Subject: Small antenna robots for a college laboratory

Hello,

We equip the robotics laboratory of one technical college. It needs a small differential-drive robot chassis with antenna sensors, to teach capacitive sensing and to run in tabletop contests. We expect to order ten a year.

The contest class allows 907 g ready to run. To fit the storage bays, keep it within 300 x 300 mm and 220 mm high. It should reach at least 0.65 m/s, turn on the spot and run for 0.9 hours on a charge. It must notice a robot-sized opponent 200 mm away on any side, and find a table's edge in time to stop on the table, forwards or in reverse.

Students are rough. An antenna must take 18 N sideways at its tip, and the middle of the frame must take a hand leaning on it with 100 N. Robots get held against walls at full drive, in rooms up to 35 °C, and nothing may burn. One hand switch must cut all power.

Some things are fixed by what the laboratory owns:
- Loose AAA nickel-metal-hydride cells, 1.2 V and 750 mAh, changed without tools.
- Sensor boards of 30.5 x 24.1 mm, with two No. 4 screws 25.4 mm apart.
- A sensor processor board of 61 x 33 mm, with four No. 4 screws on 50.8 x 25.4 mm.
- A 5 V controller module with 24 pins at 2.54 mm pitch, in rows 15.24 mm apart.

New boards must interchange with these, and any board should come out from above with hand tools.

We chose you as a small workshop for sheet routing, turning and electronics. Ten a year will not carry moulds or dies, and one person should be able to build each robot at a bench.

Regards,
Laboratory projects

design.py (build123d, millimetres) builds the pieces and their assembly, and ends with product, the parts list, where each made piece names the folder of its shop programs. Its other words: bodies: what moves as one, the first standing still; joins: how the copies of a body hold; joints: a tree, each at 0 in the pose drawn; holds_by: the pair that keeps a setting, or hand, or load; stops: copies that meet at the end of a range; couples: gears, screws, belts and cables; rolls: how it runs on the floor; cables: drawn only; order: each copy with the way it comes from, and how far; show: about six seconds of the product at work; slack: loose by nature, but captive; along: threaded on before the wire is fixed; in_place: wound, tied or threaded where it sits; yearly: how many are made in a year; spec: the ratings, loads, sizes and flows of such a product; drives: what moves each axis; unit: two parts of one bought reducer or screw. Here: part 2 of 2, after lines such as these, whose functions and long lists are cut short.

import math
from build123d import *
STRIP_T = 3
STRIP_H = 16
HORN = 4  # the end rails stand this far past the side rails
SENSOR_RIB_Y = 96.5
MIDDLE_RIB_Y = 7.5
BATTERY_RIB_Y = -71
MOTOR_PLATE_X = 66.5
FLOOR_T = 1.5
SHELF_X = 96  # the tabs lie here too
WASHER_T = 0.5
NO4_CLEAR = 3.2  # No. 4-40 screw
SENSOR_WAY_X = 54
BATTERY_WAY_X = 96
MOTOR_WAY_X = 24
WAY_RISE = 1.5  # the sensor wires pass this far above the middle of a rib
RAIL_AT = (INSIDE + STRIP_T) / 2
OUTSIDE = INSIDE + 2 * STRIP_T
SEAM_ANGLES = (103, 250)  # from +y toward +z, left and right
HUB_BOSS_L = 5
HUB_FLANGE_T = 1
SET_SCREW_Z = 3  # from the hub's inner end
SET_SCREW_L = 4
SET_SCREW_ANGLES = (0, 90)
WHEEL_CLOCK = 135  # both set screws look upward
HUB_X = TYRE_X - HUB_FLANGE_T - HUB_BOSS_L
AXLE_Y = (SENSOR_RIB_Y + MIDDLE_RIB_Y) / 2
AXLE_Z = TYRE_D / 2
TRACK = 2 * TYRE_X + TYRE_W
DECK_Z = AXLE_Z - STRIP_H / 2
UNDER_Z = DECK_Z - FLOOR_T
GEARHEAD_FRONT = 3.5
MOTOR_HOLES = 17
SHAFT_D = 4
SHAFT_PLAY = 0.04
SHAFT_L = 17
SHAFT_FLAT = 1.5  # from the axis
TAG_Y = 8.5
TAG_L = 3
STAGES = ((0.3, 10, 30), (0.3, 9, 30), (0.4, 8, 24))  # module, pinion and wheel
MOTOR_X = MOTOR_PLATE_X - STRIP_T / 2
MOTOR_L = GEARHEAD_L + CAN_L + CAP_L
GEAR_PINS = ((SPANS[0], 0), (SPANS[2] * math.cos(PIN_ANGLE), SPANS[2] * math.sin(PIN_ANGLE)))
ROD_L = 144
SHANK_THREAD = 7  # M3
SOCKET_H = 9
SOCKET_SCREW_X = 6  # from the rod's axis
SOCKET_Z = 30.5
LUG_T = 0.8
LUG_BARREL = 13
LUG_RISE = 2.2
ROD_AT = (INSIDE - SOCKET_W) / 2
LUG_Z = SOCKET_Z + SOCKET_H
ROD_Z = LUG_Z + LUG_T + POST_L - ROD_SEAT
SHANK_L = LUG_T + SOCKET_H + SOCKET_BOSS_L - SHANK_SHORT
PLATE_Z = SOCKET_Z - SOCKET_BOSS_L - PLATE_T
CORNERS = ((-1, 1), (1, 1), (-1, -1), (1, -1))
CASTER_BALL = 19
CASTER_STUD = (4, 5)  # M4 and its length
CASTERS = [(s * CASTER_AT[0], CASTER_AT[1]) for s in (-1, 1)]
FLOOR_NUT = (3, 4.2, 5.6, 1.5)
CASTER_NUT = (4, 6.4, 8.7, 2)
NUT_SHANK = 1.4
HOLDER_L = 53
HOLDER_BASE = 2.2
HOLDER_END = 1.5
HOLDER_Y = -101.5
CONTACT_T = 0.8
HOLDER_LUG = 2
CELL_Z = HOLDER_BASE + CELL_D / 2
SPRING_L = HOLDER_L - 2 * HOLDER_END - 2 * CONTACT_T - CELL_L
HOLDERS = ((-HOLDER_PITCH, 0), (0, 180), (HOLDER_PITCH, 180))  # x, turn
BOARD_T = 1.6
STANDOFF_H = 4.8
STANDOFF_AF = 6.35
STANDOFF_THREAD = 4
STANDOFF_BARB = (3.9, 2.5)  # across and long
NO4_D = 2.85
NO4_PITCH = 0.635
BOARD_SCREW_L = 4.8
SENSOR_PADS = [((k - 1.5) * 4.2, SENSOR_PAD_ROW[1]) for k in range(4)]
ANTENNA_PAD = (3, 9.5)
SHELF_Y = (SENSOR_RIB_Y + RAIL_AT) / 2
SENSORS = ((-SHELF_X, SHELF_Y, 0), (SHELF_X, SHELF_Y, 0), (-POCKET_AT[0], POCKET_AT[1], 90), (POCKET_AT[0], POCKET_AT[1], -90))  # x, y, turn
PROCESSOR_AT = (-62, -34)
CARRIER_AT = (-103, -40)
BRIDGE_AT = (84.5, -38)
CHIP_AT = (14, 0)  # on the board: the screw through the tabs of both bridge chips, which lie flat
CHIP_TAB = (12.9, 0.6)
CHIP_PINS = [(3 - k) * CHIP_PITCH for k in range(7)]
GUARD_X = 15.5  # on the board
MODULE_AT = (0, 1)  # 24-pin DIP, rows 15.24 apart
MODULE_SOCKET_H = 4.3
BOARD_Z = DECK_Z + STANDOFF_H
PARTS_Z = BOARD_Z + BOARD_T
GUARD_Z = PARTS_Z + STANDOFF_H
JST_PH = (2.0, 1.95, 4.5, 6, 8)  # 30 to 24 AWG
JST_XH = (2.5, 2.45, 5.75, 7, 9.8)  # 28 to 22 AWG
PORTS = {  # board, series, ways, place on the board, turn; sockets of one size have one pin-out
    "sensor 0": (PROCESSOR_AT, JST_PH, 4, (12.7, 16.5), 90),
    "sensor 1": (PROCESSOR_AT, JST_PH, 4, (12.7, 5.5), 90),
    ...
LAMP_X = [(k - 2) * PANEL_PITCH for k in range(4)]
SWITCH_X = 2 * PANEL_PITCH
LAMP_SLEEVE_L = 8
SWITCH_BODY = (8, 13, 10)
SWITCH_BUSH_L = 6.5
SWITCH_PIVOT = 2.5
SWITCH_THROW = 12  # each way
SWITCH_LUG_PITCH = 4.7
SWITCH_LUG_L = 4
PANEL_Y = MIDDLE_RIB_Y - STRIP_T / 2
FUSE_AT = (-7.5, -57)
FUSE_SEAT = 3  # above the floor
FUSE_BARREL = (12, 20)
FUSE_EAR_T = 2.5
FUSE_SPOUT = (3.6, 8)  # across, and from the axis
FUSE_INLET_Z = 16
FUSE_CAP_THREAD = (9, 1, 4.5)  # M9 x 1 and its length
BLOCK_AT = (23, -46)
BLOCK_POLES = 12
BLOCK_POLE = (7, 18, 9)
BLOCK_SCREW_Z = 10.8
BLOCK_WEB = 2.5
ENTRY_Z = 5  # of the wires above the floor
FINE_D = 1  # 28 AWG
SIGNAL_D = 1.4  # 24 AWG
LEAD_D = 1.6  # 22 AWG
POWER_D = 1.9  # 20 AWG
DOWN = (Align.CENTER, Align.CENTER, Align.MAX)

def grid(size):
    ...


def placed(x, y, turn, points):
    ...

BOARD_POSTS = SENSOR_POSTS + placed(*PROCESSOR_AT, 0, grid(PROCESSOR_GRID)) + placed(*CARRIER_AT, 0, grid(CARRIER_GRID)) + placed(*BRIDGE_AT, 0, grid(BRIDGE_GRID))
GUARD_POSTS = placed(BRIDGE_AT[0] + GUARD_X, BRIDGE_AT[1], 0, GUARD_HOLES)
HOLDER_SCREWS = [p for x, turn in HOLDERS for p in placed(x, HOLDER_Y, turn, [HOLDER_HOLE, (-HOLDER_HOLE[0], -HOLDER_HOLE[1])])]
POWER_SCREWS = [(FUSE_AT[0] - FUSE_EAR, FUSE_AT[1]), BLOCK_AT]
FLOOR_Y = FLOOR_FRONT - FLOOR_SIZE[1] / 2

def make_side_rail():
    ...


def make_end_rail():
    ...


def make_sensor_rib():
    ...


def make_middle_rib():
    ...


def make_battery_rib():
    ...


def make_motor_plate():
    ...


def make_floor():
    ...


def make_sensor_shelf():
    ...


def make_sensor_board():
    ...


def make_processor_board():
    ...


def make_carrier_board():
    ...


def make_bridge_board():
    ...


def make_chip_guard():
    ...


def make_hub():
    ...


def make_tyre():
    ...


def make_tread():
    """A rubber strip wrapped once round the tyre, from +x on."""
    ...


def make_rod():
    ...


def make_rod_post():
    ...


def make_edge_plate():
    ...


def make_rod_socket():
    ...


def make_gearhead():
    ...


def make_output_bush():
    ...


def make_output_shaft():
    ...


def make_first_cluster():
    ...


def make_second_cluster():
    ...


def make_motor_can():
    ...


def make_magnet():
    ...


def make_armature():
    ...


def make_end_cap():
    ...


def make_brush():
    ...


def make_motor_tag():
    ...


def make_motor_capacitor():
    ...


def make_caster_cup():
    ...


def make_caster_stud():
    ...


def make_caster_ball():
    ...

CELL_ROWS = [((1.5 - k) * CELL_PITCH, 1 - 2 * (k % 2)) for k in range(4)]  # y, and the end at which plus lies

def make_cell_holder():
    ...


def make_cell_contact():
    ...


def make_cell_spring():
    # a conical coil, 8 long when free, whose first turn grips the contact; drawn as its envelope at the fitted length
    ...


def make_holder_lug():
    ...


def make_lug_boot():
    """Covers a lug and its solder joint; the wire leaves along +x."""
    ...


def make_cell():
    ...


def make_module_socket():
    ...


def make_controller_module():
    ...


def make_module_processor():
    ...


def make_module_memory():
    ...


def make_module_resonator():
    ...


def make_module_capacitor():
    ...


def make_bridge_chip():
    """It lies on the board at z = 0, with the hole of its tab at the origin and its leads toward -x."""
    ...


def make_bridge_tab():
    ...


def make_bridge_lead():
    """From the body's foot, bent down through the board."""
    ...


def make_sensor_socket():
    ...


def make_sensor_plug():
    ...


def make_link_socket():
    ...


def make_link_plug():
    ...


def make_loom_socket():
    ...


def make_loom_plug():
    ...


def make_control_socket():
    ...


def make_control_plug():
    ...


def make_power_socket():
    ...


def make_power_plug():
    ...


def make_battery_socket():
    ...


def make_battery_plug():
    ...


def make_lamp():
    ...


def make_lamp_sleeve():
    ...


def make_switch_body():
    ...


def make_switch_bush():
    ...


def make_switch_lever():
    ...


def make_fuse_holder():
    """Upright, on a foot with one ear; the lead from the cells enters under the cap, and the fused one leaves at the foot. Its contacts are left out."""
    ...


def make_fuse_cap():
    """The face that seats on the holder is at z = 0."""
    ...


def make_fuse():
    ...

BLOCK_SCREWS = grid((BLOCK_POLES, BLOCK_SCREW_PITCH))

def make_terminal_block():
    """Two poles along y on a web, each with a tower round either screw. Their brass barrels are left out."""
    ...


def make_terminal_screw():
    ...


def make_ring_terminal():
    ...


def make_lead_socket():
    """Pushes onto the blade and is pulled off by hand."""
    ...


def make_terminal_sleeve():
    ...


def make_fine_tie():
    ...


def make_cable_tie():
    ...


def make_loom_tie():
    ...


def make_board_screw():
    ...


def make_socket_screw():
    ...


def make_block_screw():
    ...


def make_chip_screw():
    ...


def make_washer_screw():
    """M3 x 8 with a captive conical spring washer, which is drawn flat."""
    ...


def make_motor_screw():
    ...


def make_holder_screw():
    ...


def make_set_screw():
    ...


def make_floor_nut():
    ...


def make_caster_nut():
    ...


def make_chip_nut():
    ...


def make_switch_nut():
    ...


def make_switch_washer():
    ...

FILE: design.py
def make_standoff():
    across_barb, barb_l = STANDOFF_BARB
    with BuildPart() as part:
        with BuildSketch():
            RegularPolygon(STANDOFF_AF / 2, 6, major_radius=False)
        extrude(amount=STANDOFF_H)
        with Locations((0, 0, STANDOFF_H)):
            Hole(NO4_D / 2, STANDOFF_THREAD)
        Cylinder(NO4_CLEAR / 2, FLOOR_T, align=DOWN)
        with Locations((0, 0, -FLOOR_T)):
            Cone(1.2, across_barb / 2, barb_l, align=DOWN)
        Box(1.2, across_barb, FLOOR_T + barb_l, align=DOWN, mode=Mode.SUBTRACT)
    return part.part


# Places

FLIP = Rot(180, 0, 0)
SIDES = (-1, 1)
MOTORS = [Location((s * MOTOR_X, AXLE_Y, AXLE_Z), (0, s * 90, 0)) for s in SIDES]
SHAFTS = [m * Rot(0, 0, WHEEL_CLOCK - (s < 0) * 180) for s, m in zip(SIDES, MOTORS)]
HUBS = [s * Pos(0, 0, HUB_X - MOTOR_X) for s in SHAFTS]
ANTENNAS = [Location((sx * ROD_AT, sy * ROD_AT, 0), (0, 0, 90 + 90 * sx)) for sx, sy in CORNERS]
PACKS = [Location((x, HOLDER_Y, DECK_Z), (0, 0, turn)) for x, turn in HOLDERS]
MODULE = Pos(CARRIER_AT[0] + MODULE_AT[0], CARRIER_AT[1] + MODULE_AT[1], PARTS_Z)
CHIPS = [Location((BRIDGE_AT[0] + CHIP_AT[0], BRIDGE_AT[1] + CHIP_AT[1], z), (0, turn, 0)) for z, turn in ((PARTS_Z, 0), (BOARD_Z, 180))]
MODULE_TOP = MODULE * Pos(0, 0, MODULE_SOCKET_H + 2 + BOARD_T)
# The last two of each carry the chip guard, upside down on the bridge board
STANDOFFS = [Pos(x, y, DECK_Z) for x, y in BOARD_POSTS] + [Pos(x, y, GUARD_Z) * FLIP for x, y in GUARD_POSTS]
BOARD_SCREWS = [Pos(x, y, PARTS_Z) for x, y in BOARD_POSTS] + [Pos(x, y, BOARD_Z) * FLIP for x, y in GUARD_POSTS]


def in_rib(x):
    return Location((x, PANEL_Y, AXLE_Z), (-90, 0, 0))


def across(y):
    return Location((0, y + STRIP_T / 2, AXLE_Z), (90, 0, 0))


def lengthwise(x, y, side):
    return Location(Plane((x - side * STRIP_T / 2, y, AXLE_Z), x_dir=(0, side, 0), z_dir=(side, 0, 0)))


def port(name):
    board, _, _, (u, v), turn = PORTS[name]
    return Location((board[0] + u, board[1] + v, PARTS_Z), (0, 0, turn))


def ports(series, ways):
    return [port(name) for name, p in PORTS.items() if p[1:3] == (series, ways)]


def in_holder(y, end, inset):
    """On a cell's axis at one end wall, looking into the holder."""
    return Location((end * (HOLDER_L / 2 - HOLDER_END - inset), y, CELL_Z), (0, -end * 90, 0))


# Wiring

RED, BLACK, WHITE, GREEN, VIOLET, BROWN = (c + " plastic" for c in ("#b3343a", "#1c1c1c", "#f2f0ea", "#3f9e72", "#80699e", "#7e2a28"))
SENSOR_COLOURS = (RED, BLACK, GREEN, WHITE)  # 5 V, ground, enable, output
RISE, FALL, NEARER, FARTHER, LEFT, RIGHT = (0, 0, 1), (0, 0, -1), (0, -1, 0), (0, 1, 0), (-1, 0, 0), (1, 0, 0)


def spot(place, x=0, y=0, z=0):
    return (place * Pos(x, y, z)).position


def pins(name):
    """Where the wires leave a plug, from pin 1 on."""
    _, (pitch, _, _, _, mated), ways, _, _ = PORTS[name]
    return [spot(port(name), (k - (ways - 1) / 2) * pitch, 0, mated - 0.5) for k in range(ways)]


def course(start, way, end):
    """Each point of a way, with the direction in which a wire passes it; a point in a hole states its own."""
    spots = [start, *(Vector(*p[:3]) for p in way), end]
    return [(b, (Vector(*p[3]) if len(p) > 3 else (b - a).normalized() + (c - b).normalized()).normalized()) for a, b, c, p in zip(spots, spots[1:], spots[2:], way)]


def middle(points):
    return sum(points, Vector()) / len(points)


def loom(d, colours, starts, leaving, way, ends, arriving, twist=0, tails=()):
    """Wires side by side from their start terminals along one way to their end terminals; twist in degrees a mm; tails: a further way for each pair."""
    count = len(colours)
    radius = d / 2 / math.sin(math.pi / count) if count > 1 else 0
    trunk = course(middle(starts), way, middle(ends))
    wires = []
    for k, colour in enumerate(colours):
        through, run = [(starts[k], Vector(*leaving))], 0
        for (last, _), (point, heading) in zip([trunk[0], *trunk], trunk):
            run += (point - last).length
            side, angle = heading.cross(Vector(*RISE)).normalized(), math.radians((360 * k + 180) / count + twist * run)
            out = (side * math.cos(angle) + heading.cross(side) * math.sin(angle)) * radius
            through.append((point + out, heading + heading.cross(out) * math.radians(twist)))
        if tails:
            pair = middle(ends[k - k % 2:][:2])
            through += [(point + ends[k] - pair, heading) for point, heading in course(trunk[-1][0], tails[k // 2], pair)]
        through.append((ends[k], Vector(*arriving)))
        wires.append({"d": d, "finish": colour, "through": [["frame", [round(v, 2) for v in p], [round(v, 3) for v in h.normalized()]] for p, h in through]})
    return wires


def wire(d, colour, start, leaving, way, end, arriving):
    return loom(d, [colour], [Vector(*start)], leaving, way, [Vector(*end)], arriving)


def tied(name, index, beside=0):
    """A cable tie round a way at one of its points, with its head on top; beside: how far its middle lies toward a second wire."""
    before, here, after = WAYS[name][index - 1:index + 2]
    (point, heading), = course(Vector(*before[:3]), [here], Vector(*after[:3]))
    return Location(Plane(point, x_dir=heading.cross(Vector(*RISE)).cross(heading), z_dir=heading)) * Pos(0, beside)


SENSOR_RIB_WAYS = [(s * (SENSOR_WAY_X + 2), SENSOR_RIB_Y, AXLE_Z + WAY_RISE, NEARER) for s in SIDES]
MIDDLE_RIB_WAYS = [(s * (SENSOR_WAY_X + 2), MIDDLE_RIB_Y, AXLE_Z + WAY_RISE, NEARER) for s in SIDES]
MOTOR_WAYS = [(s * MOTOR_WAY_X, MIDDLE_RIB_Y, AXLE_Z - WAY_RISE, NEARER) for s in SIDES]
BATTERY_RIB_WAYS = [(s * BATTERY_WAY_X, BATTERY_RIB_Y, AXLE_Z + WAY_RISE, FARTHER) for s in SIDES]
WAYS = {
    "sensor 0": [(-84, 107, 36), (-67, 112, 38), (-60, 107, 37), SENSOR_RIB_WAYS[0], (-58, 77, 36), (-60, 53, 48), (-56, 43, 46), (-53, 27, 39), MIDDLE_RIB_WAYS[0],
                 (-48, -4, 33), (-34, -12, 36), (-31, -20, 45), (-41, -23, 49)],
    "sensor 1": [(81, 108, 37), (69, 111, 36), (61, 107, 35), SENSOR_RIB_WAYS[1], (58, 73, 40), (59, 51, 48), (58, 43, 46), (59, 27, 38), MIDDLE_RIB_WAYS[1],
                 (54, -7, 36), (45, -22, 34), (21, -33, 37), (-8, -32, 39), (-25, -28, 44), (-41, -27, 47)],
    "sensor 2": [(-95, -91, 43), (-92, -84, 43), BATTERY_RIB_WAYS[0], (-91, -63, 36), (-70, -59, 44), (-58, -52, 48)],
    "sensor 3": [(96, -93, 45), (92, -85, 46), BATTERY_RIB_WAYS[1], (98, -56, 38), (97, -43, 42), (90, -30, 47), (78, -23, 49), (63, -21, 45), (50, -26, 44), (35, -35, 45),
                 (9, -38, 41), (-18, -38, 40), (-34, -43, 47)],
    "antenna 0": [(-84, 121, 39), (-86, 123, 46), (-95, 124, 47)],
    "antenna 1": [(90, 121, 37), (90, 122, 44), (96, 123, 47)],
    "antenna 2": [(-118, -97, 43), (-109, -103, 45), (-97, -109, 43), (-97, -118, 42)],
    "antenna 3": [(117, -105, 40), (112, -106, 43), (96, -109, 43), (96, -119, 42)],
    "link": [(-124, -15, 48), (-118, -5, 42), (-108, 0, 33), (-95, 0, 34), (-87, -5, 45), (-80, -11, 48)],
    "lamps": [(-116, -60, 49), (-107, -66, 47), (-87, -66, 39), (-60, -61, 43), (-49, -49, 50), (-37, -35, 47)],
    "lamp 0": [(-32, -22, 35)],
    "lamp 1": [(-22, -27, 46), (-15, -17, 41)],
    "lamp 2": [(-17, -31, 45), (-6, -24, 42)],
    "lamp 3": [(-11, -33, 44), (14, -20, 30)],
    "logic supply": [(-90, -44, 48), (-90, -25, 40), (-82, -8, 35), (-71, -4, 36), (-57, -12, 41), (-43, -26, 50), (-15, -39, 44), (2, -42, 37), (22, -43, 42),
                     (42, -44, 48)],
    "control": [(-82, -52, 45), (-69, -59, 39), (-42, -66, 34), (-21, -66.5, 33), (9, -66, 36), (24, -63, 39), (34, -55, 41), (41, -43, 45)],
    "left motor": [(-11, 34, 33), (-14, 24, 31), (-22, 14, 30), MOTOR_WAYS[0], (-25, 1, 31), (-27, -8, 35), (-23, -21, 40), (-12, -27, 40), (-4, -28, 41),
                   (7, -28, 41), (16, -28, 42), (28, -26, 44), (36, -23, 46), (48, -19, 50)],
    "right motor": [(14, 32, 39), (16, 24, 38), (23, 14, 32), MOTOR_WAYS[1], (25, -3, 31), (27, -12, 33), (30, -22, 36), (35, -30, 39), (43, -32, 42),
                    (53, -29, 49), (62, -25, 51)],
    "pack plus": [(-33, -79, 45), (-29, -67, 45), (-22, -58.5, 41)],
    "first link": [(-36, -111, 44), (-38, -93, 42), (-29, -87, 47), (-23, -95, 44.5, (0.3, -1, -0.1)), (-24, -111, 45)],
    "second link": [(-27.5, -88, 42), (-24.8, -95.5, 44.5, (0.3, -1, -0.1)), (-18, -112, 39), (-7, -122, 40), (9, -123, 44), (24, -119, 45)],
    "pack minus": [(34, -80, 41), (37, -68, 44), (40, -54, 39), (39, -43, 32)],
    "fused": [(7, -54.5, 29)],
    "to switch": [(42, -46, 28), (40, -31, 31), (35, -18, 33)],
    "switched": [(36, -18, 38), (49, -21, 41), (57, -11, 42), (65, 1, 45), (73, 0, 53), (77, -9, 55)],
    "return": [(7, -35, 32), (11, -24, 39), (27, -27, 40), (39, -38, 49), (56, -42, 44), (67, -34, 52), (76, -22, 57)],
}
PACK_LUGS = [[spot(p, HOLDER_L / 2 + HOLDER_LUG - 0.5, y, CELL_Z + 0.5) for y, _ in CELL_ROWS[::3]] for p in PACKS]  # plus, minus
SWITCH_LUGS = [spot(in_rib(SWITCH_X), 0, -k * SWITCH_LUG_PITCH, 0.5 - SWITCH_BODY[2] - SWITCH_LUG_L) for k in (0, 1)]
FUSE_ENDS = [(FUSE_AT[0] + s * (FUSE_SPOUT[1] - 1), FUSE_AT[1], DECK_Z + z) for s, z in zip(SIDES, (FUSE_INLET_Z, ENTRY_Z))]
BLOCK_ENDS = [(x, y, DECK_Z + ENTRY_Z) for x, y in placed(*BLOCK_AT, 90, grid((BLOCK_POLES, BLOCK_POLE[1] - 2)))]  # plus and minus on the left, then on the right

WIRES = []
for k, ((x, y, turn), (sx, sy)) in enumerate(zip(SENSORS, CORNERS)):
    pads = [Vector(u, v, PARTS_Z) for u, v in placed(x, y, turn, SENSOR_PADS + [ANTENNA_PAD])]
    WIRES += loom(SIGNAL_D, SENSOR_COLOURS, pads[:4], (-sx, 0, 1) if sy > 0 else RISE, WAYS[f"sensor {k}"], pins(f"sensor {k}"), FALL, twist=1)
    WIRES += wire(SIGNAL_D, WHITE, pads[4], (-sx, 0, 1), WAYS[f"antenna {k}"], spot(ANTENNAS[k], LUG_BARREL, 0, LUG_Z + LUG_RISE), (sx, 0, 0))
WIRES += loom(SIGNAL_D, 6 * [WHITE], pins("processor"), RISE, WAYS["link"], pins("controller"), FALL)
WIRES += loom(SIGNAL_D, 8 * [WHITE], pins("lamps"), RISE, WAYS["lamps"], [spot(in_rib(x), e, 0, -1 - LAMP_SLEEVE_L) for x in LAMP_X for e in SIDES], FARTHER, tails=[WAYS[f"lamp {k}"] for k in range(4)])
WIRES += loom(SIGNAL_D, [RED, BROWN], pins("bridge")[:2], RISE, WAYS["logic supply"], pins("control")[:2], FALL)
WIRES += loom(FINE_D, 5 * [VIOLET], pins("bridge")[2:], RISE, WAYS["control"], pins("control")[2:], FALL)
for s, motor, name in zip(SIDES, MOTORS, ("left motor", "right motor")):
    WIRES += loom(LEAD_D, [RED, BROWN], [spot(motor, 0, e * TAG_Y, -MOTOR_L - TAG_L) for e in SIDES], (-s, -1, 1), WAYS[name], pins(name), FALL, twist=12)
WIRES += wire(POWER_D, RED, PACK_LUGS[0][0], RISE, WAYS["pack plus"], FUSE_ENDS[0], RIGHT)
WIRES += wire(POWER_D, RED, PACK_LUGS[0][1], RISE, WAYS["first link"], PACK_LUGS[1][0], FALL)
WIRES += wire(POWER_D, RED, PACK_LUGS[1][1], RISE, WAYS["second link"], PACK_LUGS[2][0], FALL)
WIRES += wire(POWER_D, RED, PACK_LUGS[2][1], RISE, WAYS["pack minus"], BLOCK_ENDS[3], LEFT)
WIRES += wire(POWER_D, RED, FUSE_ENDS[1], RIGHT, WAYS["fused"], BLOCK_ENDS[0], RIGHT)
WIRES += wire(POWER_D, RED, BLOCK_ENDS[2], RIGHT, WAYS["to switch"], SWITCH_LUGS[0], FARTHER)
WIRES += wire(POWER_D, RED, SWITCH_LUGS[1], NEARER, WAYS["switched"], pins("battery")[0], FALL)
WIRES += wire(POWER_D, RED, BLOCK_ENDS[1], LEFT, WAYS["return"], pins("battery")[1], FALL)
CABLE_TIES = [tied(f"sensor {k}", index) for k, index in ((0, 1), (1, 1), (0, 6), (1, 6), (2, 1), (3, 6))] + [tied("second link", 1, -POWER_D / 2)]
FINE_TIES = [tied("control", index) for index in (2, 4)]
LOOM_TIES = [tied("link", 3), tied("lamps", 2)]

if __name__ == "__main__":
    side_rail, end_rail, motor_plate, shelf = make_side_rail(), make_end_rail(), make_motor_plate(), make_sensor_shelf()
    gearhead, output_bush, output_shaft, first_cluster, second_cluster = make_gearhead(), make_output_bush(), make_output_shaft(), make_first_cluster(), make_second_cluster()
    motor_can, magnet, armature, end_cap, brush, motor_tag = make_motor_can(), make_magnet(), make_armature(), make_end_cap(), make_brush(), make_motor_tag()
    motor_capacitor, motor_screw, hub, tyre, tread, set_screw = make_motor_capacitor(), make_motor_screw(), make_hub(), make_tyre(), make_tread(), make_set_screw()
    rod, rod_post, rod_socket, socket_screw, edge_plate = make_rod(), make_rod_post(), make_rod_socket(), make_socket_screw(), make_edge_plate()
    ring_terminal, lead_socket, terminal_sleeve, terminal_screw = make_ring_terminal(), make_lead_socket(), make_terminal_sleeve(), make_terminal_screw()
    cell_holder, cell_contact, cell_spring, holder_lug, cell = make_cell_holder(), make_cell_contact(), make_cell_spring(), make_holder_lug(), make_cell()
    lug_boot, holder_screw, washer_screw, floor_nut = make_lug_boot(), make_holder_screw(), make_washer_screw(), make_floor_nut()
    caster_cup, caster_stud, caster_ball, caster_nut = make_caster_cup(), make_caster_stud(), make_caster_ball(), make_caster_nut()
    sensor_board, standoff, board_screw = make_sensor_board(), make_standoff(), make_board_screw()
    bridge_chip, bridge_tab, bridge_lead = make_bridge_chip(), make_bridge_tab(), make_bridge_lead()
    sensor_socket, link_socket, control_socket, power_socket = make_sensor_socket(), make_link_socket(), make_control_socket(), make_power_socket()
    sensor_plug, link_plug, control_plug, power_plug = make_sensor_plug(), make_link_plug(), make_control_plug(), make_power_plug()
    lamp, lamp_sleeve, module_memory = make_lamp(), make_lamp_sleeve(), make_module_memory()
    fine_tie, cable_tie, loom_tie = make_fine_tie(), make_cable_tie(), make_loom_tie()

    assembly = Compound(children=[
        Pos(0, FLOOR_Y, UNDER_Z) * make_floor(),  # Floor-1
        *[lengthwise(s * RAIL_AT, 0, 1) * side_rail for s in SIDES],  # Side rail
        *[across(s * RAIL_AT) * end_rail for s in SIDES],  # End rail
        across(SENSOR_RIB_Y) * make_sensor_rib(),  # Sensor rib-1
        across(MIDDLE_RIB_Y) * make_middle_rib(),  # Middle rib-1
        across(BATTERY_RIB_Y) * make_battery_rib(),  # Battery rib-1
        *[lengthwise(s * MOTOR_PLATE_X, AXLE_Y, s) * motor_plate for s in SIDES],  # Motor plate
        *[Pos(s * SHELF_X, SHELF_Y, UNDER_Z) * shelf for s in SIDES],  # Sensor shelf

        *[m * gearhead for m in MOTORS],  # Gearhead
        *[m * output_bush for m in MOTORS],  # Output bush
        *[s * output_shaft for s in SHAFTS],  # Output shaft
        *[m * Pos(*GEAR_PINS[0]) * first_cluster for m in MOTORS],  # First cluster
        *[m * Pos(*GEAR_PINS[1]) * second_cluster for m in MOTORS],  # Second cluster
        *[m * motor_can for m in MOTORS],  # Motor can
        *[m * Rot(0, 0, turn) * magnet for m in MOTORS for turn in (25, 205)],  # Magnet
        *[m * armature for m in MOTORS],  # Armature
        *[m * end_cap for m in MOTORS],  # End cap
        *[m * Rot(0, 0, turn) * brush for m in MOTORS for turn in (0, 180)],  # Brush
        *[m * Rot(0, 0, turn) * motor_tag for m in MOTORS for turn in (0, 180)],  # Motor tag
        *[m * Pos(0, 0, -MOTOR_L - 1.7) * motor_capacitor for m in MOTORS],  # Motor capacitor
        *[m * Pos(0, s * MOTOR_HOLES / 2, STRIP_T - 0.04) * motor_screw for m in MOTORS for s in SIDES],  # Motor screw
        *[h * hub for h in HUBS],  # Hub
        *[h * Pos(0, 0, HUB_BOSS_L + HUB_FLANGE_T) * tyre for h in HUBS],  # Tyre
        *[Pos(s * TRACK / 2, AXLE_Y, AXLE_Z) * Plane.YZ.location * Rot(0, 0, a) * tread for s, a in zip(SIDES, SEAM_ANGLES)],  # Tread
        *[h * Rot(0, 0, a) * Location((r + SET_SCREW_L, 0, SET_SCREW_Z), (0, 90, 0)) * set_screw for h in HUBS for a, r in zip(SET_SCREW_ANGLES, (SHAFT_FLAT, (SHAFT_D - SHAFT_PLAY) / 2))],  # Set screw

        *[Pos(x, y, DECK_Z) * caster_nut for x, y in CASTERS],  # Caster nut
        *[Pos(x, y, UNDER_Z) * caster_cup for x, y in CASTERS],  # Caster cup
        *[Pos(x, y, UNDER_Z) * caster_stud for x, y in CASTERS],  # Caster stud
        *[Pos(x, y, CASTER_BALL / 2) * caster_ball for x, y in CASTERS],  # Caster ball

        *[a * Pos(0, 0, SOCKET_Z) * rod_socket for a in ANTENNAS],  # Rod socket
        *[a * Pos(0, 0, LUG_Z) * ring_terminal for a in ANTENNAS],  # Ring terminal
        *[a * Pos(0, 0, LUG_Z) * lead_socket for a in ANTENNAS],  # Lead socket
        *[a * Pos(0, 0, LUG_Z) * terminal_sleeve for a in ANTENNAS],  # Terminal sleeve
        *[a * Pos(0, 0, LUG_Z + LUG_T) * rod_post for a in ANTENNAS],  # Rod post
        *[a * Pos(0, 0, ROD_Z) * rod for a in ANTENNAS],  # Rod
        *[a * Pos(0, 0, PLATE_Z) * edge_plate for a in ANTENNAS],  # Edge plate
        *[a * Pos(0, 0, PLATE_Z) * FLIP * washer_screw for a in ANTENNAS],  # Washer screw
        *[Location((sx * (ROD_AT - SOCKET_SCREW_X), sy * OUTSIDE / 2, SOCKET_Z + SOCKET_H / 2), (-sy * 90, 0, 0)) * socket_screw for sx, sy in CORNERS],  # Socket screw

        *[p * cell_holder for p in PACKS],  # Cell holder
        *[p * in_holder(y, end, 0) * cell_contact for p in PACKS for y, _ in CELL_ROWS for end in SIDES],  # Cell contact
        *[p * in_holder(y, -plus, CONTACT_T) * cell_spring for p in PACKS for y, plus in CELL_ROWS],  # Cell spring
        *[p * in_holder(y, 1, -HOLDER_END) * FLIP * holder_lug for p in PACKS for y, _ in CELL_ROWS[::3]],  # Holder lug
        *[p * in_holder(y, 1, -HOLDER_END) * FLIP * lug_boot for p in PACKS for y, _ in CELL_ROWS[::3]],  # Lug boot
        *[p * in_holder(y, -plus, CONTACT_T + SPRING_L) * cell for p in PACKS for y, plus in CELL_ROWS],  # Cell
        *[Pos(x, y, DECK_Z + HOLDER_BASE - 0.14) * holder_screw for x, y in HOLDER_SCREWS],  # Holder screw
        *[Pos(x, y, UNDER_Z) * FLIP * floor_nut for x, y in HOLDER_SCREWS + POWER_SCREWS],  # Floor nut
        Pos(*FUSE_AT, DECK_Z) * make_fuse_holder(),  # Fuse holder-1
        Pos(*FUSE_AT, DECK_Z + FUSE_SEAT) * make_fuse(),  # Fuse-1
        Pos(*FUSE_AT, DECK_Z + FUSE_BARREL[1]) * make_fuse_cap(),  # Fuse cap-1
        Location((*BLOCK_AT, DECK_Z), (0, 0, 90)) * make_terminal_block(),  # Terminal block-1
        *[Pos(x, y, DECK_Z + BLOCK_SCREW_Z) * terminal_screw for x, y in placed(*BLOCK_AT, 90, BLOCK_SCREWS)],  # Terminal screw
        Pos(*POWER_SCREWS[0], DECK_Z + FUSE_EAR_T) * washer_screw,  # Washer screw-5
        Pos(*POWER_SCREWS[1], DECK_Z + BLOCK_WEB) * make_block_screw(),  # Block screw-1

        *[p * standoff for p in STANDOFFS],  # Standoff
        *[p * board_screw for p in BOARD_SCREWS],  # Board screw
        *[Location((x, y, BOARD_Z), (0, 0, turn)) * sensor_board for x, y, turn in SENSORS],  # Sensor board
        Pos(*PROCESSOR_AT, BOARD_Z) * make_processor_board(),  # Processor board-1
        Pos(*CARRIER_AT, BOARD_Z) * make_carrier_board(),  # Carrier board-1
        Pos(*BRIDGE_AT, BOARD_Z) * make_bridge_board(),  # Bridge board-1
        *[c * bridge_chip for c in CHIPS],  # Bridge chip
        *[c * bridge_tab for c in CHIPS],  # Bridge tab
        *[c * Pos(0, y) * bridge_lead for c in CHIPS for y in CHIP_PINS],  # Bridge lead
        CHIPS[0] * Pos(0, 0, CHIP_TAB[1]) * make_chip_screw(),  # Chip screw-1
        CHIPS[1] * Location((0, 0, CHIP_TAB[1]), (0, 0, 30)) * make_chip_nut(),  # Chip nut-1
        Pos(BRIDGE_AT[0] + GUARD_X, BRIDGE_AT[1], GUARD_Z) * make_chip_guard(),  # Chip guard-1
        MODULE * make_module_socket(),  # Module socket-1
        MODULE * Pos(0, 0, MODULE_SOCKET_H) * make_controller_module(),  # Controller module-1
        MODULE_TOP * Pos(0, -5) * make_module_processor(),  # Module processor-1
        *[MODULE_TOP * Pos(x, y) * module_memory for x, y in ((0, 11), (2.5, 3))],  # Module chip
        MODULE_TOP * Pos(0, -11.5) * make_module_resonator(),  # Module resonator-1
        MODULE_TOP * Pos(-3, 1.5) * make_module_capacitor(),  # Module capacitor-1
        *[p * sensor_socket for p in ports(JST_PH, 4)],  # Sensor socket
        *[p * sensor_plug for p in ports(JST_PH, 4)],  # Sensor plug
        *[p * link_socket for p in ports(JST_PH, 6)],  # Link socket
        *[p * link_plug for p in ports(JST_PH, 6)],  # Link plug
        port("lamps") * make_loom_socket(),  # Loom socket-1
        port("lamps") * make_loom_plug(),  # Loom plug-1
        *[p * control_socket for p in ports(JST_PH, 7)],  # Control socket
        *[p * control_plug for p in ports(JST_PH, 7)],  # Control plug
        *[p * power_socket for p in ports(JST_XH, 2)],  # Power socket
        *[p * power_plug for p in ports(JST_XH, 2)],  # Power plug
        port("battery") * make_battery_socket(),  # Battery socket-1
        port("battery") * make_battery_plug(),  # Battery plug-1

        *[in_rib(x) * lamp for x in LAMP_X[:2]],  # Clear lamp
        in_rib(LAMP_X[2]) * lamp,  # Red lamp-1
        in_rib(LAMP_X[3]) * lamp,  # Green lamp-1
        *[in_rib(x) * lamp_sleeve for x in LAMP_X],  # Lamp sleeve
        in_rib(SWITCH_X) * make_switch_body(),  # Switch body-1
        in_rib(SWITCH_X) * make_switch_bush(),  # Switch bush-1
        in_rib(SWITCH_X) * Location((0, 0, SWITCH_PIVOT), (-SWITCH_THROW, 0, 0)) * make_switch_lever(),  # Switch lever-1
        in_rib(SWITCH_X) * Pos(0, 0, STRIP_T) * make_switch_washer(),  # Switch washer-1
        in_rib(SWITCH_X) * Pos(0, 0, STRIP_T + WASHER_T) * make_switch_nut(),  # Switch nut-1
        *[t * fine_tie for t in FINE_TIES],  # Fine tie
        *[t * cable_tie for t in CABLE_TIES],  # Cable tie
        *[t * loom_tie for t in LOOM_TIES],  # Loom tie
    ])


def one(name, *numbers):
    return [f"{name}-{n}" for n in numbers]


def every(name, count):
    return one(name, *range(1, count + 1))


def thread(male, d, pitch, start, end):
    return {"male": male, "d": d, "pitch": pitch, "from": list(start), "to": list(end)}


def made(folder, material, finish, **more):
    return {"folder": folder, "material": material, "finish": finish, **more}


def bought(name, finish, material, grams, **more):
    return {"bought": name, "finish": finish, "material": material, "grams": grams, **more}


LAMINATE = "phenolic laminate"
OLIVE, PALE_OLIVE, BARE_BOARD = "#66703f plastic", "#858c4a plastic", "#b4b070 plastic"
GEARMOTOR = "27 mm spur gearbox motor 30:1, 12 V, 230 rpm, 0.35 A"
RATED_TORQUE, STALL_TORQUE = 0.07, 0.27  # N m at the wheel
HOLDER = "battery holder, 4 x AAA in series, with insulated leads"
CASTER = "ball caster, 19 mm acetal ball, M4 stud"
CHIP = "TB6643KQ full bridge, HSIP7, 45 V 4.5 A peak"
SWITCH = "miniature toggle switch, 28 V 5 A"
LAMP = "pre-wired LED 5 mm, 2 V 10 mA"
MODULE_NAME = "BASIC Stamp 2 controller module, 5 V"
RING = "blade terminal 2.8 x 0.8, offset, with M5 eye"
PUSH_ON = "insulated push-on receptacle 2.8 x 0.8"
BLOCK = "terminal block, 2 poles, 6 A"
WHEEL_NAMES = ("left", "right")
GEAR_TRAIN = (("wheel", "Output shaft", (0, 0)), ("second cluster", "Second cluster", GEAR_PINS[1]), ("first cluster", "First cluster", GEAR_PINS[0]), ("armature", "Armature", (0, 0)))
SOCKETS = {"Processor board-1": every("Sensor socket", 4) + ["Link socket-1"], "Carrier board-1": ["Link socket-2", "Loom socket-1", "Control socket-1", "Module socket-1"],
           "Bridge board-1": ["Control socket-2", "Battery socket-1"] + every("Power socket", 2)}
ALL_SOCKETS = [s for some in SOCKETS.values() for s in some if s != "Module socket-1"]
LAMPS = ["Clear lamp-1", "Clear lamp-2", "Red lamp-1", "Green lamp-1"]
FLOOR_RIBS, UPPER_MEMBERS = ["Middle rib-1", "Battery rib-1"], ["End rail-1", "End rail-2", "Sensor rib-1"]
FLOOR_NUTS = every("Floor nut", len(HOLDER_SCREWS + POWER_SCREWS))


def gearmotor_parts(n):
    return [f"{p}-{n}" for p in ("Gearhead", "Output bush", "Output shaft", "First cluster", "Second cluster", "Motor can", "Armature", "End cap")] + [
        f"{p}-{2 * n - k}" for p in ("Magnet", "Brush", "Motor tag") for k in (1, 0)]


def holder_parts(n):
    return [f"Cell holder-{n}"] + [f"{p}-{count * n - k}" for p, count in (("Cell contact", 8), ("Cell spring", 4), ("Holder lug", 2), ("Lug boot", 2)) for k in range(count)]


def chip_parts(n):
    return [f"Bridge chip-{n}", f"Bridge tab-{n}"] + [f"Bridge lead-{len(CHIP_PINS) * n - k}" for k in range(len(CHIP_PINS))]


def put(copies, way=RISE, travel=30):
    return {"put": copies, "from": list(way), "travel": travel}


GUARD_NUMBERS = [len(BOARD_POSTS) + n for n in (1, 2)]
CHIP_STEPS = [put(chip_parts(1)), put(["Chip screw-1"]), put(chip_parts(2), FALL), put(["Chip nut-1"], FALL),  # the leads are soldered once the nut is tight
              put(one("Standoff", *GUARD_NUMBERS)), put(one("Board screw", *GUARD_NUMBERS), FALL), put(["Chip guard-1"])]

product = {
    "name": "Antenna robot",
    "yearly": 10,
    "pieces": {
        "Floor": made("floor", LAMINATE, PALE_OLIVE),
        "Side rail": made("side_rail", LAMINATE, OLIVE),
        "End rail": made("end_rail", LAMINATE, OLIVE),
        "Sensor rib": made("sensor_rib", LAMINATE, OLIVE),
        "Middle rib": made("middle_rib", LAMINATE, OLIVE),
        "Battery rib": made("battery_rib", LAMINATE, OLIVE),
        "Motor plate": made("motor_plate", LAMINATE, OLIVE),
        "Sensor shelf": made("sensor_shelf", LAMINATE, PALE_OLIVE),
        "Hub": made("hub", "aluminium 6061-T6", "black anodised"),
        "Tyre": made("tyre", "foam", "#2a2a2c rubber"),
        "Tread": made("tread", "rubber NR", "#434645 rubber"),
        "Rod": made("rod", "aluminium 7075-T6", "aluminium"),
        "Rod post": made("rod_post", "free-cutting steel 11SMnPb30", "nickel", threads=[thread(False, 3, 0.5, (0, 0, -SHANK_L), (0, 0, SHANK_THREAD - SHANK_L))]),
        "Rod socket": made("rod_socket", LAMINATE, "black plastic"),
        "Edge plate": made("edge_plate", "aluminium 5052-H32", "aluminium"),
        "Sensor board": made("sensor_board", "FR4", BARE_BOARD),
        "Processor board": made("processor_board", "FR4", BARE_BOARD),
        "Carrier board": made("carrier_board", "FR4", BARE_BOARD),
        "Bridge board": made("bridge_board", "FR4", "#35b56f plastic"),
        "Chip guard": made("chip_guard", LAMINATE, PALE_OLIVE),
        "Gearhead": bought(GEARMOTOR, "nickel", "steel", 20, threads=[thread(False, 3, 0.5, (0, s * MOTOR_HOLES / 2, 0), (0, s * MOTOR_HOLES / 2, -GEARHEAD_FRONT)) for s in SIDES]),
        "Output bush": bought(GEARMOTOR, "bronze", "sintered bronze", 1.1),
        "Output shaft": bought(GEARMOTOR, "steel", "steel", 4),
        "First cluster": bought(GEARMOTOR, "brass", "brass", 1),
        "Second cluster": bought(GEARMOTOR, "steel", "steel", 1),
        "Motor can": bought(GEARMOTOR, "zinc steel", "steel", 14),
        "Magnet": bought(GEARMOTOR, "dark grey plastic", "ferrite", 5),
        "Armature": bought(GEARMOTOR, "copper", "steel", 16),
        "End cap": bought(GEARMOTOR, "black plastic", "PA6", 2),
        "Brush": bought(GEARMOTOR, "dark grey plastic", "carbon", 0.1),
        "Motor tag": bought(GEARMOTOR, "tin", "brass", 0.025),
        "Motor capacitor": bought("ceramic disc capacitor 100 nF 50 V", "#cdb878 plastic", "ceramic", 0.3),
        "Motor screw": {"bought": "ISO10642 M3x6"},
        "Set screw": {"bought": "ISO4026 M3x4", "finish": "zinc steel"},
        "Caster cup": bought(CASTER, "black plastic", "PA6", 4.7),
        "Caster stud": bought(CASTER, "zinc steel", "steel", 1.1, threads=[thread(True, CASTER_STUD[0], 0.7, (0, 0, 0), (0, 0, CASTER_STUD[1]))]),
        "Caster ball": bought(CASTER, "white plastic", "acetal (POM)", 5.1),
        "Caster nut": bought("broaching nut M4 for glass-epoxy sheet", "tin", "steel", 0.9, threads=[thread(False, CASTER_NUT[0], 0.7, (0, 0, CASTER_NUT[3]), (0, 0, -NUT_SHANK))]),
        "Floor nut": bought("broaching nut M3 for glass-epoxy sheet", "tin", "steel", 0.3, threads=[thread(False, FLOOR_NUT[0], 0.5, (0, 0, FLOOR_NUT[3]), (0, 0, -NUT_SHANK))]),
        "Washer screw": bought("pan head screw M3x8 with captive spring washer", "zinc steel", "steel", 0.95, threads=[thread(True, 3, 0.5, (0, 0, 0), (0, 0, WASHER_T - 8))]),
        "Block screw": {"bought": "ISO7045 M3x6"},
        "Ring terminal": bought(RING, "tin", "brass", 0.4),
        "Lead socket": bought(PUSH_ON, "tin", "brass", 0.4),
        "Terminal sleeve": bought(PUSH_ON, "#a8353c plastic", "PVC", 0.1),
        "Socket screw": {"bought": "ISO7045 M3x10"},
        "Cell holder": bought(HOLDER, "black plastic", "PP", 8),
        "Cell contact": bought(HOLDER, "nickel", "steel", 0.15),
        "Cell spring": bought(HOLDER, "nickel", "spring steel", 0.25),
        "Holder lug": bought(HOLDER, "tin", "brass", 0.11),
        "Lug boot": bought(HOLDER, "black plastic", "PVC", 0.07),
        "Cell": bought("NiMH cell AAA, 1.2 V 750 mAh", "#a9c070 plastic", "steel", 12),
        "Holder screw": {"bought": "ISO10642 M3x6"},
        "Fuse holder": bought("upright holder for a 5 x 20 fuse, with leads, 250 V 6.3 A", "black plastic", "PA6", 3.5,
                              threads=[thread(False, *FUSE_CAP_THREAD[:2], (0, 0, FUSE_BARREL[1]), (0, 0, FUSE_BARREL[1] - FUSE_CAP_THREAD[2] - 1))]),
        "Fuse cap": bought("screw cap for a 5 x 20 fuse holder, with spring contact", "black plastic", "PA6", 1,
                           threads=[thread(True, *FUSE_CAP_THREAD[:2], (0, 0, 0), (0, 0, -FUSE_CAP_THREAD[2]))]),
        "Fuse": bought("cartridge fuse 5 x 20, 3.15 A slow", "nickel", "glass", 0.9),
        "Terminal block": bought(BLOCK, "black plastic", "PA6", 4, threads=[thread(False, 2.5, 0.45, (x, y, BLOCK_SCREW_Z), (x, y, ENTRY_Z)) for x, y in BLOCK_SCREWS]),
        "Terminal screw": bought(BLOCK, "nickel", "steel", 0.35, threads=[thread(True, 2.5, 0.45, (0, 0, 0), (0, 0, -4))]),
        "Standoff": bought("nylon snap-in standoff No. 4-40 x 3/16", "white plastic", "PA6", 0.18,
                           threads=[thread(False, NO4_D, NO4_PITCH, (0, 0, STANDOFF_H), (0, 0, STANDOFF_H - STANDOFF_THREAD))]),

        "Board screw": bought("nylon pan head screw No. 4-40 x 3/16", "white plastic", "PA6", 0.08, threads=[thread(True, NO4_D, NO4_PITCH, (0, 0, 0), (0, 0, -BOARD_SCREW_L))]),
        "Bridge chip": bought(CHIP, "#33353a plastic", "epoxy", 0.6),
        "Bridge tab": bought(CHIP, "tin", "copper", 1.2),
        "Bridge lead": bought(CHIP, "tin", "copper", 0.02),
        "Chip screw": {"bought": "ISO7045 M3x6", "finish": "blackened steel"},
        "Chip nut": {"bought": "ISO4032 M3"},
        "Module socket": bought("DIP-24 socket, rows 15.24", "black plastic", "PBT-GF30", 1.5),
        "Controller module": bought(MODULE_NAME, "#8c9070 plastic", "FR4", 3.5),
        "Module processor": bought(MODULE_NAME, "#33353f plastic", "epoxy", 0.25),
        "Module chip": bought(MODULE_NAME, "#33353f plastic", "epoxy", 0.1),
        "Module resonator": bought(MODULE_NAME, "#d6bd8a plastic", "ceramic", 0.15),
        "Module capacitor": bought(MODULE_NAME, "#e0c83c plastic", "epoxy", 0.05),
        "Sensor socket": bought("JST PH socket, 4 ways, 2 A", "#e4dfc8 plastic", "PA6", 0.2),
        "Sensor plug": bought("JST PH plug, 4 ways, 2 A", "#e4dfc8 plastic", "PA6", 0.2),
        "Link socket": bought("JST PH socket, 6 ways, 2 A", "#e4dfc8 plastic", "PA6", 0.3),
        "Link plug": bought("JST PH plug, 6 ways, 2 A", "#e4dfc8 plastic", "PA6", 0.3),
        "Loom socket": bought("JST PH socket, 8 ways, 2 A", "#33332f plastic", "PA6", 0.4),
        "Loom plug": bought("JST PH plug, 8 ways, 2 A", "#33332f plastic", "PA6", 0.4),
        "Control socket": bought("JST PH socket, 7 ways, 2 A", "#33332f plastic", "PA6", 0.35),
        "Control plug": bought("JST PH plug, 7 ways, 2 A", "#33332f plastic", "PA6", 0.35),
        "Power socket": bought("JST XH socket, 2 ways, 3 A", "#33332f plastic", "PA6", 0.25),
        "Power plug": bought("JST XH plug, 2 ways, 3 A", "#33332f plastic", "PA6", 0.25),
        "Battery socket": bought("JST VH socket B2P-VH-FB-B, 2 ways, 10 A", "#33332f plastic", "PBT-GF30", 0.8),
        "Battery plug": bought("JST VH plug, 2 ways, 10 A", "#33332f plastic", "PA6", 0.9),
        "Clear lamp": bought(LAMP, "#d9dccb plastic", "epoxy", 0.3),
        "Red lamp": bought(LAMP, "#d4502e plastic", "epoxy", 0.3),
        "Green lamp": bought(LAMP, "#2f6b3a plastic", "epoxy", 0.3),
        "Lamp sleeve": bought(LAMP, "black plastic", "PVC", 0.1),
        "Switch body": bought(SWITCH, "#c03446 plastic", "bakelite", 2.5),
        "Switch bush": bought(SWITCH, "nickel", "brass", 1.6, threads=[thread(True, 6, 0.75, (0, 0, 0), (0, 0, SWITCH_BUSH_L))]),
        "Switch lever": bought(SWITCH, "chrome", "brass", 0.7),
        "Switch washer": bought("toothed lock washer 6.4 x 11", "nickel", "spring steel", 0.2),  # drawn flat and without its teeth
        "Switch nut": bought("panel nut M6 x 0.75", "nickel", "brass", 0.45, threads=[thread(False, 6, 0.75, (0, 0, 0), (0, 0, 2))]),
        "Fine tie": bought("cable tie 2.5 mm, trimmed short", "black plastic", "PA6", 0.1),
        "Cable tie": bought("cable tie 2.5 mm, trimmed", "black plastic", "PA6", 0.1),
        "Loom tie": bought("cable tie 2.5 mm, trimmed long", "black plastic", "PA6", 0.1),
    },
    "bodies": {
        "frame": [],
        **{f"{side} {name}": [f"{piece}-{n}"] for n, side in enumerate(WHEEL_NAMES, 1) for name, piece, _ in GEAR_TRAIN[1:]},
        **{f"{side} wheel": [f"Output shaft-{n}", f"Hub-{n}", f"Tyre-{n}", f"Tread-{n}", *one("Set screw", 2 * n - 1, 2 * n)] for n, side in enumerate(WHEEL_NAMES, 1)},
        **{f"{side} caster": [f"Caster ball-{n}"] for n, side in enumerate(WHEEL_NAMES, 1)},
        "switch lever": ["Switch lever-1"],
    },
    "joins": [
        # two-part epoxy
        *[[member, rail, "glue"] for member in FLOOR_RIBS + UPPER_MEMBERS for rail in every("Side rail", 2)],
        *[[plate, rib, "glue"] for plate in every("Motor plate", 2) for rib in ("Sensor rib-1", "Middle rib-1")],
        *[[piece, "Floor-1", "glue"] for piece in ("Side rail-1", "Side rail-2", "End rail-1", "Middle rib-1", "Battery rib-1")],
        *[[shelf, piece, "glue"] for shelf in every("Sensor shelf", 2) for piece in ("Sensor rib-1", "End rail-2")],
        *[[f"Rod socket-{n}", rail, "glue"] for n, (sx, sy) in enumerate(CORNERS, 1) for rail in (f"Side rail-{1 + (sx > 0)}", f"End rail-{1 + (sy > 0)}")],
        *[[lamp, "Middle rib-1", "glue"] for lamp in LAMPS],
        # silver-filled epoxy; the rod's end stands on the floor of the bore, metal on metal
        *[[f"Rod-{n}", f"Rod post-{n}", "glue"] for n in range(1, 5)],
        # contact adhesive
        *[[f"Tyre-{n}", f"{piece}-{n}", "glue"] for n in (1, 2) for piece in ("Hub", "Tread")],
        # soft solder
        *[[f"Motor capacitor-{n}", tag, "solder"] for n in (1, 2) for tag in one("Motor tag", 2 * n - 1, 2 * n)],
        *[[socket, board, "solder"] for board, some in SOCKETS.items() for socket in some],
        *[[piece, "Bridge board-1", "solder"] for piece in every("Bridge lead", 2 * len(CHIP_PINS))],
        # pressed in on an arbor press
        *[[piece, "Floor-1", "press"] for piece in FLOOR_NUTS + every("Caster nut", 2)],
        # behind their barbs
        *[[f"Standoff-{n}", "Floor-1" if y < 0 else f"Sensor shelf-{1 + (x > 0)}", "snap"] for n, (x, y) in enumerate(BOARD_POSTS, 1)],
        *[[f"Standoff-{n}", "Chip guard-1", "snap"] for n in GUARD_NUMBERS],
        # held by spring contacts and pulled out by hand; drawn as a light press
        *[[socket.replace("socket", "plug"), socket, "press"] for socket in ALL_SOCKETS],
        ["Controller module-1", "Module socket-1", "press"],
        *[[f"Lead socket-{n}", f"Ring terminal-{n}", "press"] for n in range(1, 5)],
        # behind the fingers of the cradles
        *[[f"Cell-{n}", f"Cell holder-{(n + 3) // 4}", "snap"] for n in range(1, 13)],
    ],
    "joints": [
        *[{"name": f"{side} {name}", "type": "hinge", "on": "frame", "moves": f"{side} {name}", "at": list(spot(motor, *at, TRACK / 2 - MOTOR_X if name == "wheel" else -8)), "axis": [-1, 0, 0]}
          for side, motor in zip(WHEEL_NAMES, MOTORS) for name, _, at in GEAR_TRAIN],
        *[{"name": f"{side} caster", "type": "ball", "on": "frame", "moves": f"{side} caster", "at": [*at, CASTER_BALL / 2], "axis": [-1, 0, 0], "slack": True} for side, at in zip(WHEEL_NAMES, CASTERS)],
        {"name": "main switch", "type": "hinge", "on": "frame", "moves": "switch lever", "at": list(spot(in_rib(SWITCH_X), z=SWITCH_PIVOT)), "axis": [1, 0, 0], "range": [0, 2 * SWITCH_THROW],
         "holds_by": ["Switch lever-1", "Switch bush-1"]},
    ],
    "stops": [{"joint": "main switch", "at": at, "between": ["Switch lever-1", "Switch bush-1"]} for at in (0, 2 * SWITCH_THROW)],
    "couples": [{"follows": f"{side} {fast[0]}", "drive": f"{side} {slow[0]}", "ratio": -stage[2] / stage[1], "between": [f"{fast[1]}-{n}", f"{slow[1]}-{n}"], "unit": True}
                for n, side in enumerate(WHEEL_NAMES, 1) for slow, fast, stage in zip(GEAR_TRAIN, GEAR_TRAIN[1:], STAGES[::-1])],
    "drives": [{"joint": f"{side} wheel", "by": [f"Motor can-{n}", f"Armature-{n}"], "rated": RATED_TORQUE, "peak": STALL_TORQUE, "speed": 1380, "brake": False} for n, side in enumerate(WHEEL_NAMES, 1)],
    "rolls": {"along": [0, 1, 0], "wheels": [[f"{side} {joint}", f"{piece}-{n}"] for joint, piece in (("wheel", "Tread"), ("caster.turn", "Caster ball")) for n, side in enumerate(WHEEL_NAMES, 1)]},
    # 14.4 V, 0.8 A running and 2.7 A with both motors stalled: twelve NiMH cells in series, 3.15 A fuse, terminal block, main switch, "battery" plug (VH) of the bridge board; 20 AWG.
    #   The fuse is for shorts; ahead of it, the holders' lugs are under boots and their rivets are sunk.
    #   The main switch is the stop: it cuts drives and logic. Pull-downs keep the bridge off while the controller starts.
    # Left and right motor, 12 V, 1.3 A stalled: one TB6643KQ (4.5 A peak) each, a twisted 22 AWG pair from the "left motor" and "right motor" plugs (XH). No brakes or encoders.
    #   A resettable fuse in each motor's line holds 0.5 A, trips from 0.92 A, and ends a stall within about 20 s. Cells, bridge and fuse drop 0.8 V running and 2.5 V stalled.
    #   Each chip loses 0.1 W running and 1.2 W stalled, the 7805 0.5 W; the board's copper (about 20 K/W) keeps them near 60 C running and 105 C stalled, in air of 45 C.
    # 5 V, about 50 mA with all lamps lit: the 7805 on the bridge board; the 24 AWG "logic supply" pair takes it to the carrier.
    # Bridge inputs: four controller pins (forward and reverse for each motor; both high brake it) and their return, by the five 28 AWG "control" wires.
    # Processor, 5 V, 2 mA: the 6-wire "link" from the carrier (5 V, ground, two selects, stop, pulse).
    # Sensors 0 to 3: four wires each from the processor (5 V, ground, enable, output), and one lead from each board to its rod and edge plate; 24 AWG.
    #   A clamp diode and 1 k keep static discharges from the timer. Sensor and motor leads are made up first; their plugs pass the ways in the ribs.
    # Lamps, 9 mA each: four controller pins through resistors on the carrier, a pair each in the 8-wire "lamps" loom.
    "cables": WIRES,
    # Motor screws, set screws, the chips' nut and the casters' studs go in with a removable thread locker, and the bridge chips on thermal paste.
    "order": [
        # the floor lies on a flat bench; each strip drops into the slots or laps of those before it
        {"put": ["Floor-1"]},
        put(every("Caster nut", 2)),
        put(FLOOR_RIBS),
        put(every("Side rail", 2)),
        put(UPPER_MEMBERS),
        put(every("Rod socket", 4)),
        *[put([f"Socket screw-{n}"], (0, sy, 0)) for n, (_, sy) in enumerate(CORNERS, 1)],
        # cured, and turned on its back; a bar through both pilot holes keeps the motor plates in line until they have cured too
        put(every("Motor plate", 2) + every("Sensor shelf", 2), FALL),
        put(FLOOR_NUTS, FALL),
        *[put([f"Caster cup-{n}", f"Caster stud-{n}", f"Caster ball-{n}"], FALL) for n in (1, 2)],
        # upright again
        *[step for n, s in enumerate(SIDES, 1) for step in (
            {"group": f"motor {n}", "steps": [{"put": gearmotor_parts(n)}, put([f"Motor capacitor-{n}"], (-s, 0, 0))]},
            {"put": [f"@motor {n}"], "path": [[-s * (SHAFT_L + 1), 0, 0], [0, 0, 40]]},
            {"put": one("Motor screw", 2 * n - 1, 2 * n), "path": [[s * 20, 0, 0], [0, 0, 30]]})],
        *[{"put": [lamp, f"Lamp sleeve-{n}"], "path": [[0, -12, 0], [0, 0, 30]]} for n, lamp in enumerate(LAMPS, 1)],
        {"put": ["Switch body-1", "Switch bush-1", "Switch lever-1"], "path": [[0, -15, 0], [0, 0, 30]]},
        *[{"put": [piece], "path": [[0, 12, 0], [0, 0, 30]]} for piece in ("Switch washer-1", "Switch nut-1")],
        *[step for n, s in enumerate(SIDES, 1) for step in (
            {"group": f"wheel {n}", "steps": [{"put": [f"Hub-{n}"]}, put([f"Tyre-{n}"], (s, 0, 0), 40), {"put": [f"Tread-{n}"], "in_place": "wound"}]},
            {"put": [f"@wheel {n}"], "path": [[s * 14.5, 0, 0], [0, 0, 70]]},
            *[put([f"Set screw-{2 * n - 1 + k}"], spot(HUBS[n - 1] * Rot(0, 0, a), 1) - spot(HUBS[n - 1]), 40) for k, a in enumerate(SET_SCREW_ANGLES)])],
        *[put(holder_parts(n)) for n in (1, 2, 3)],
        put(["Fuse holder-1"]),
        put(["Terminal block-1", *every("Terminal screw", 4)]),
        put(every("Holder screw", 6) + ["Washer screw-5", "Block screw-1"]),
        put(every("Standoff", len(BOARD_POSTS))),
        *[step for board, some in SOCKETS.items() for step in (
            {"group": board[:-2], "steps": [{"put": [board]}, put(some), *CHIP_STEPS * (board == "Bridge board-1")]}, put(["@" + board[:-2]]))],
        put(every("Sensor board", 4)),
        put(every("Board screw", len(BOARD_POSTS))),
        put(["Controller module-1", "Module processor-1", "Module chip-1", "Module chip-2", "Module resonator-1", "Module capacitor-1"]),
        *[step for n, (sx, _) in enumerate(CORNERS, 1) for step in (
            put([f"Ring terminal-{n}"]),
            {"group": f"antenna {n}", "steps": [{"put": [f"Rod post-{n}"]}, put([f"Rod-{n}"])]},
            put([f"@antenna {n}"]),
            put([f"Edge plate-{n}"], FALL),
            put([f"Washer screw-{n}"], FALL),
            {"put": [f"Lead socket-{n}", f"Terminal sleeve-{n}"], "path": [[-sx * 8, 0, 0], [0, 0, 30]]})],
        put([socket.replace("socket", "plug") for socket in ALL_SOCKETS]),
        put(["Fuse-1"]),
        put(["Fuse cap-1"]),
        put(every("Cell", 12)),
        {"put": every("Fine tie", len(FINE_TIES)) + every("Cable tie", len(CABLE_TIES)) + every("Loom tie", len(LOOM_TIES)), "in_place": "tied"},
    ],
    "show": [
        {"move": {"main switch": 2 * SWITCH_THROW}, "seconds": 0.5},
        {"light": True, "seconds": 0.5},
        {"move": {"roll": 250}, "seconds": 1.5},
        {"move": {"roll": -120}, "seconds": 1.5},
        {"move": {"roll": 300}, "seconds": 1},
        {"move": {"roll": 0}, "seconds": 1.2},
    ],
    "spec": {
        "grams": 780,
        "size": [OUTSIDE + 2 * HORN, None, ROD_Z + ROD_L],
        "volts": 14.4, "watts": 11, "run_hours": 0.9,
        "loads": [
            {"on": "Rod-1", "newtons": 18, "way": list(NEARER), "at": list(spot(ANTENNAS[0], z=ROD_Z + ROD_L))},  # a tip strikes a bar at 1 m/s and the robot rears
            {"on": "Middle rib-1", "newtons": 100, "way": list(FALL), "at": [0, MIDDLE_RIB_Y, DECK_Z + STRIP_H]},  # a hand leans on the frame
            *[{"joint": f"{side} wheel", "newton_metres": STALL_TORQUE} for side in WHEEL_NAMES],
        ],
    },
}
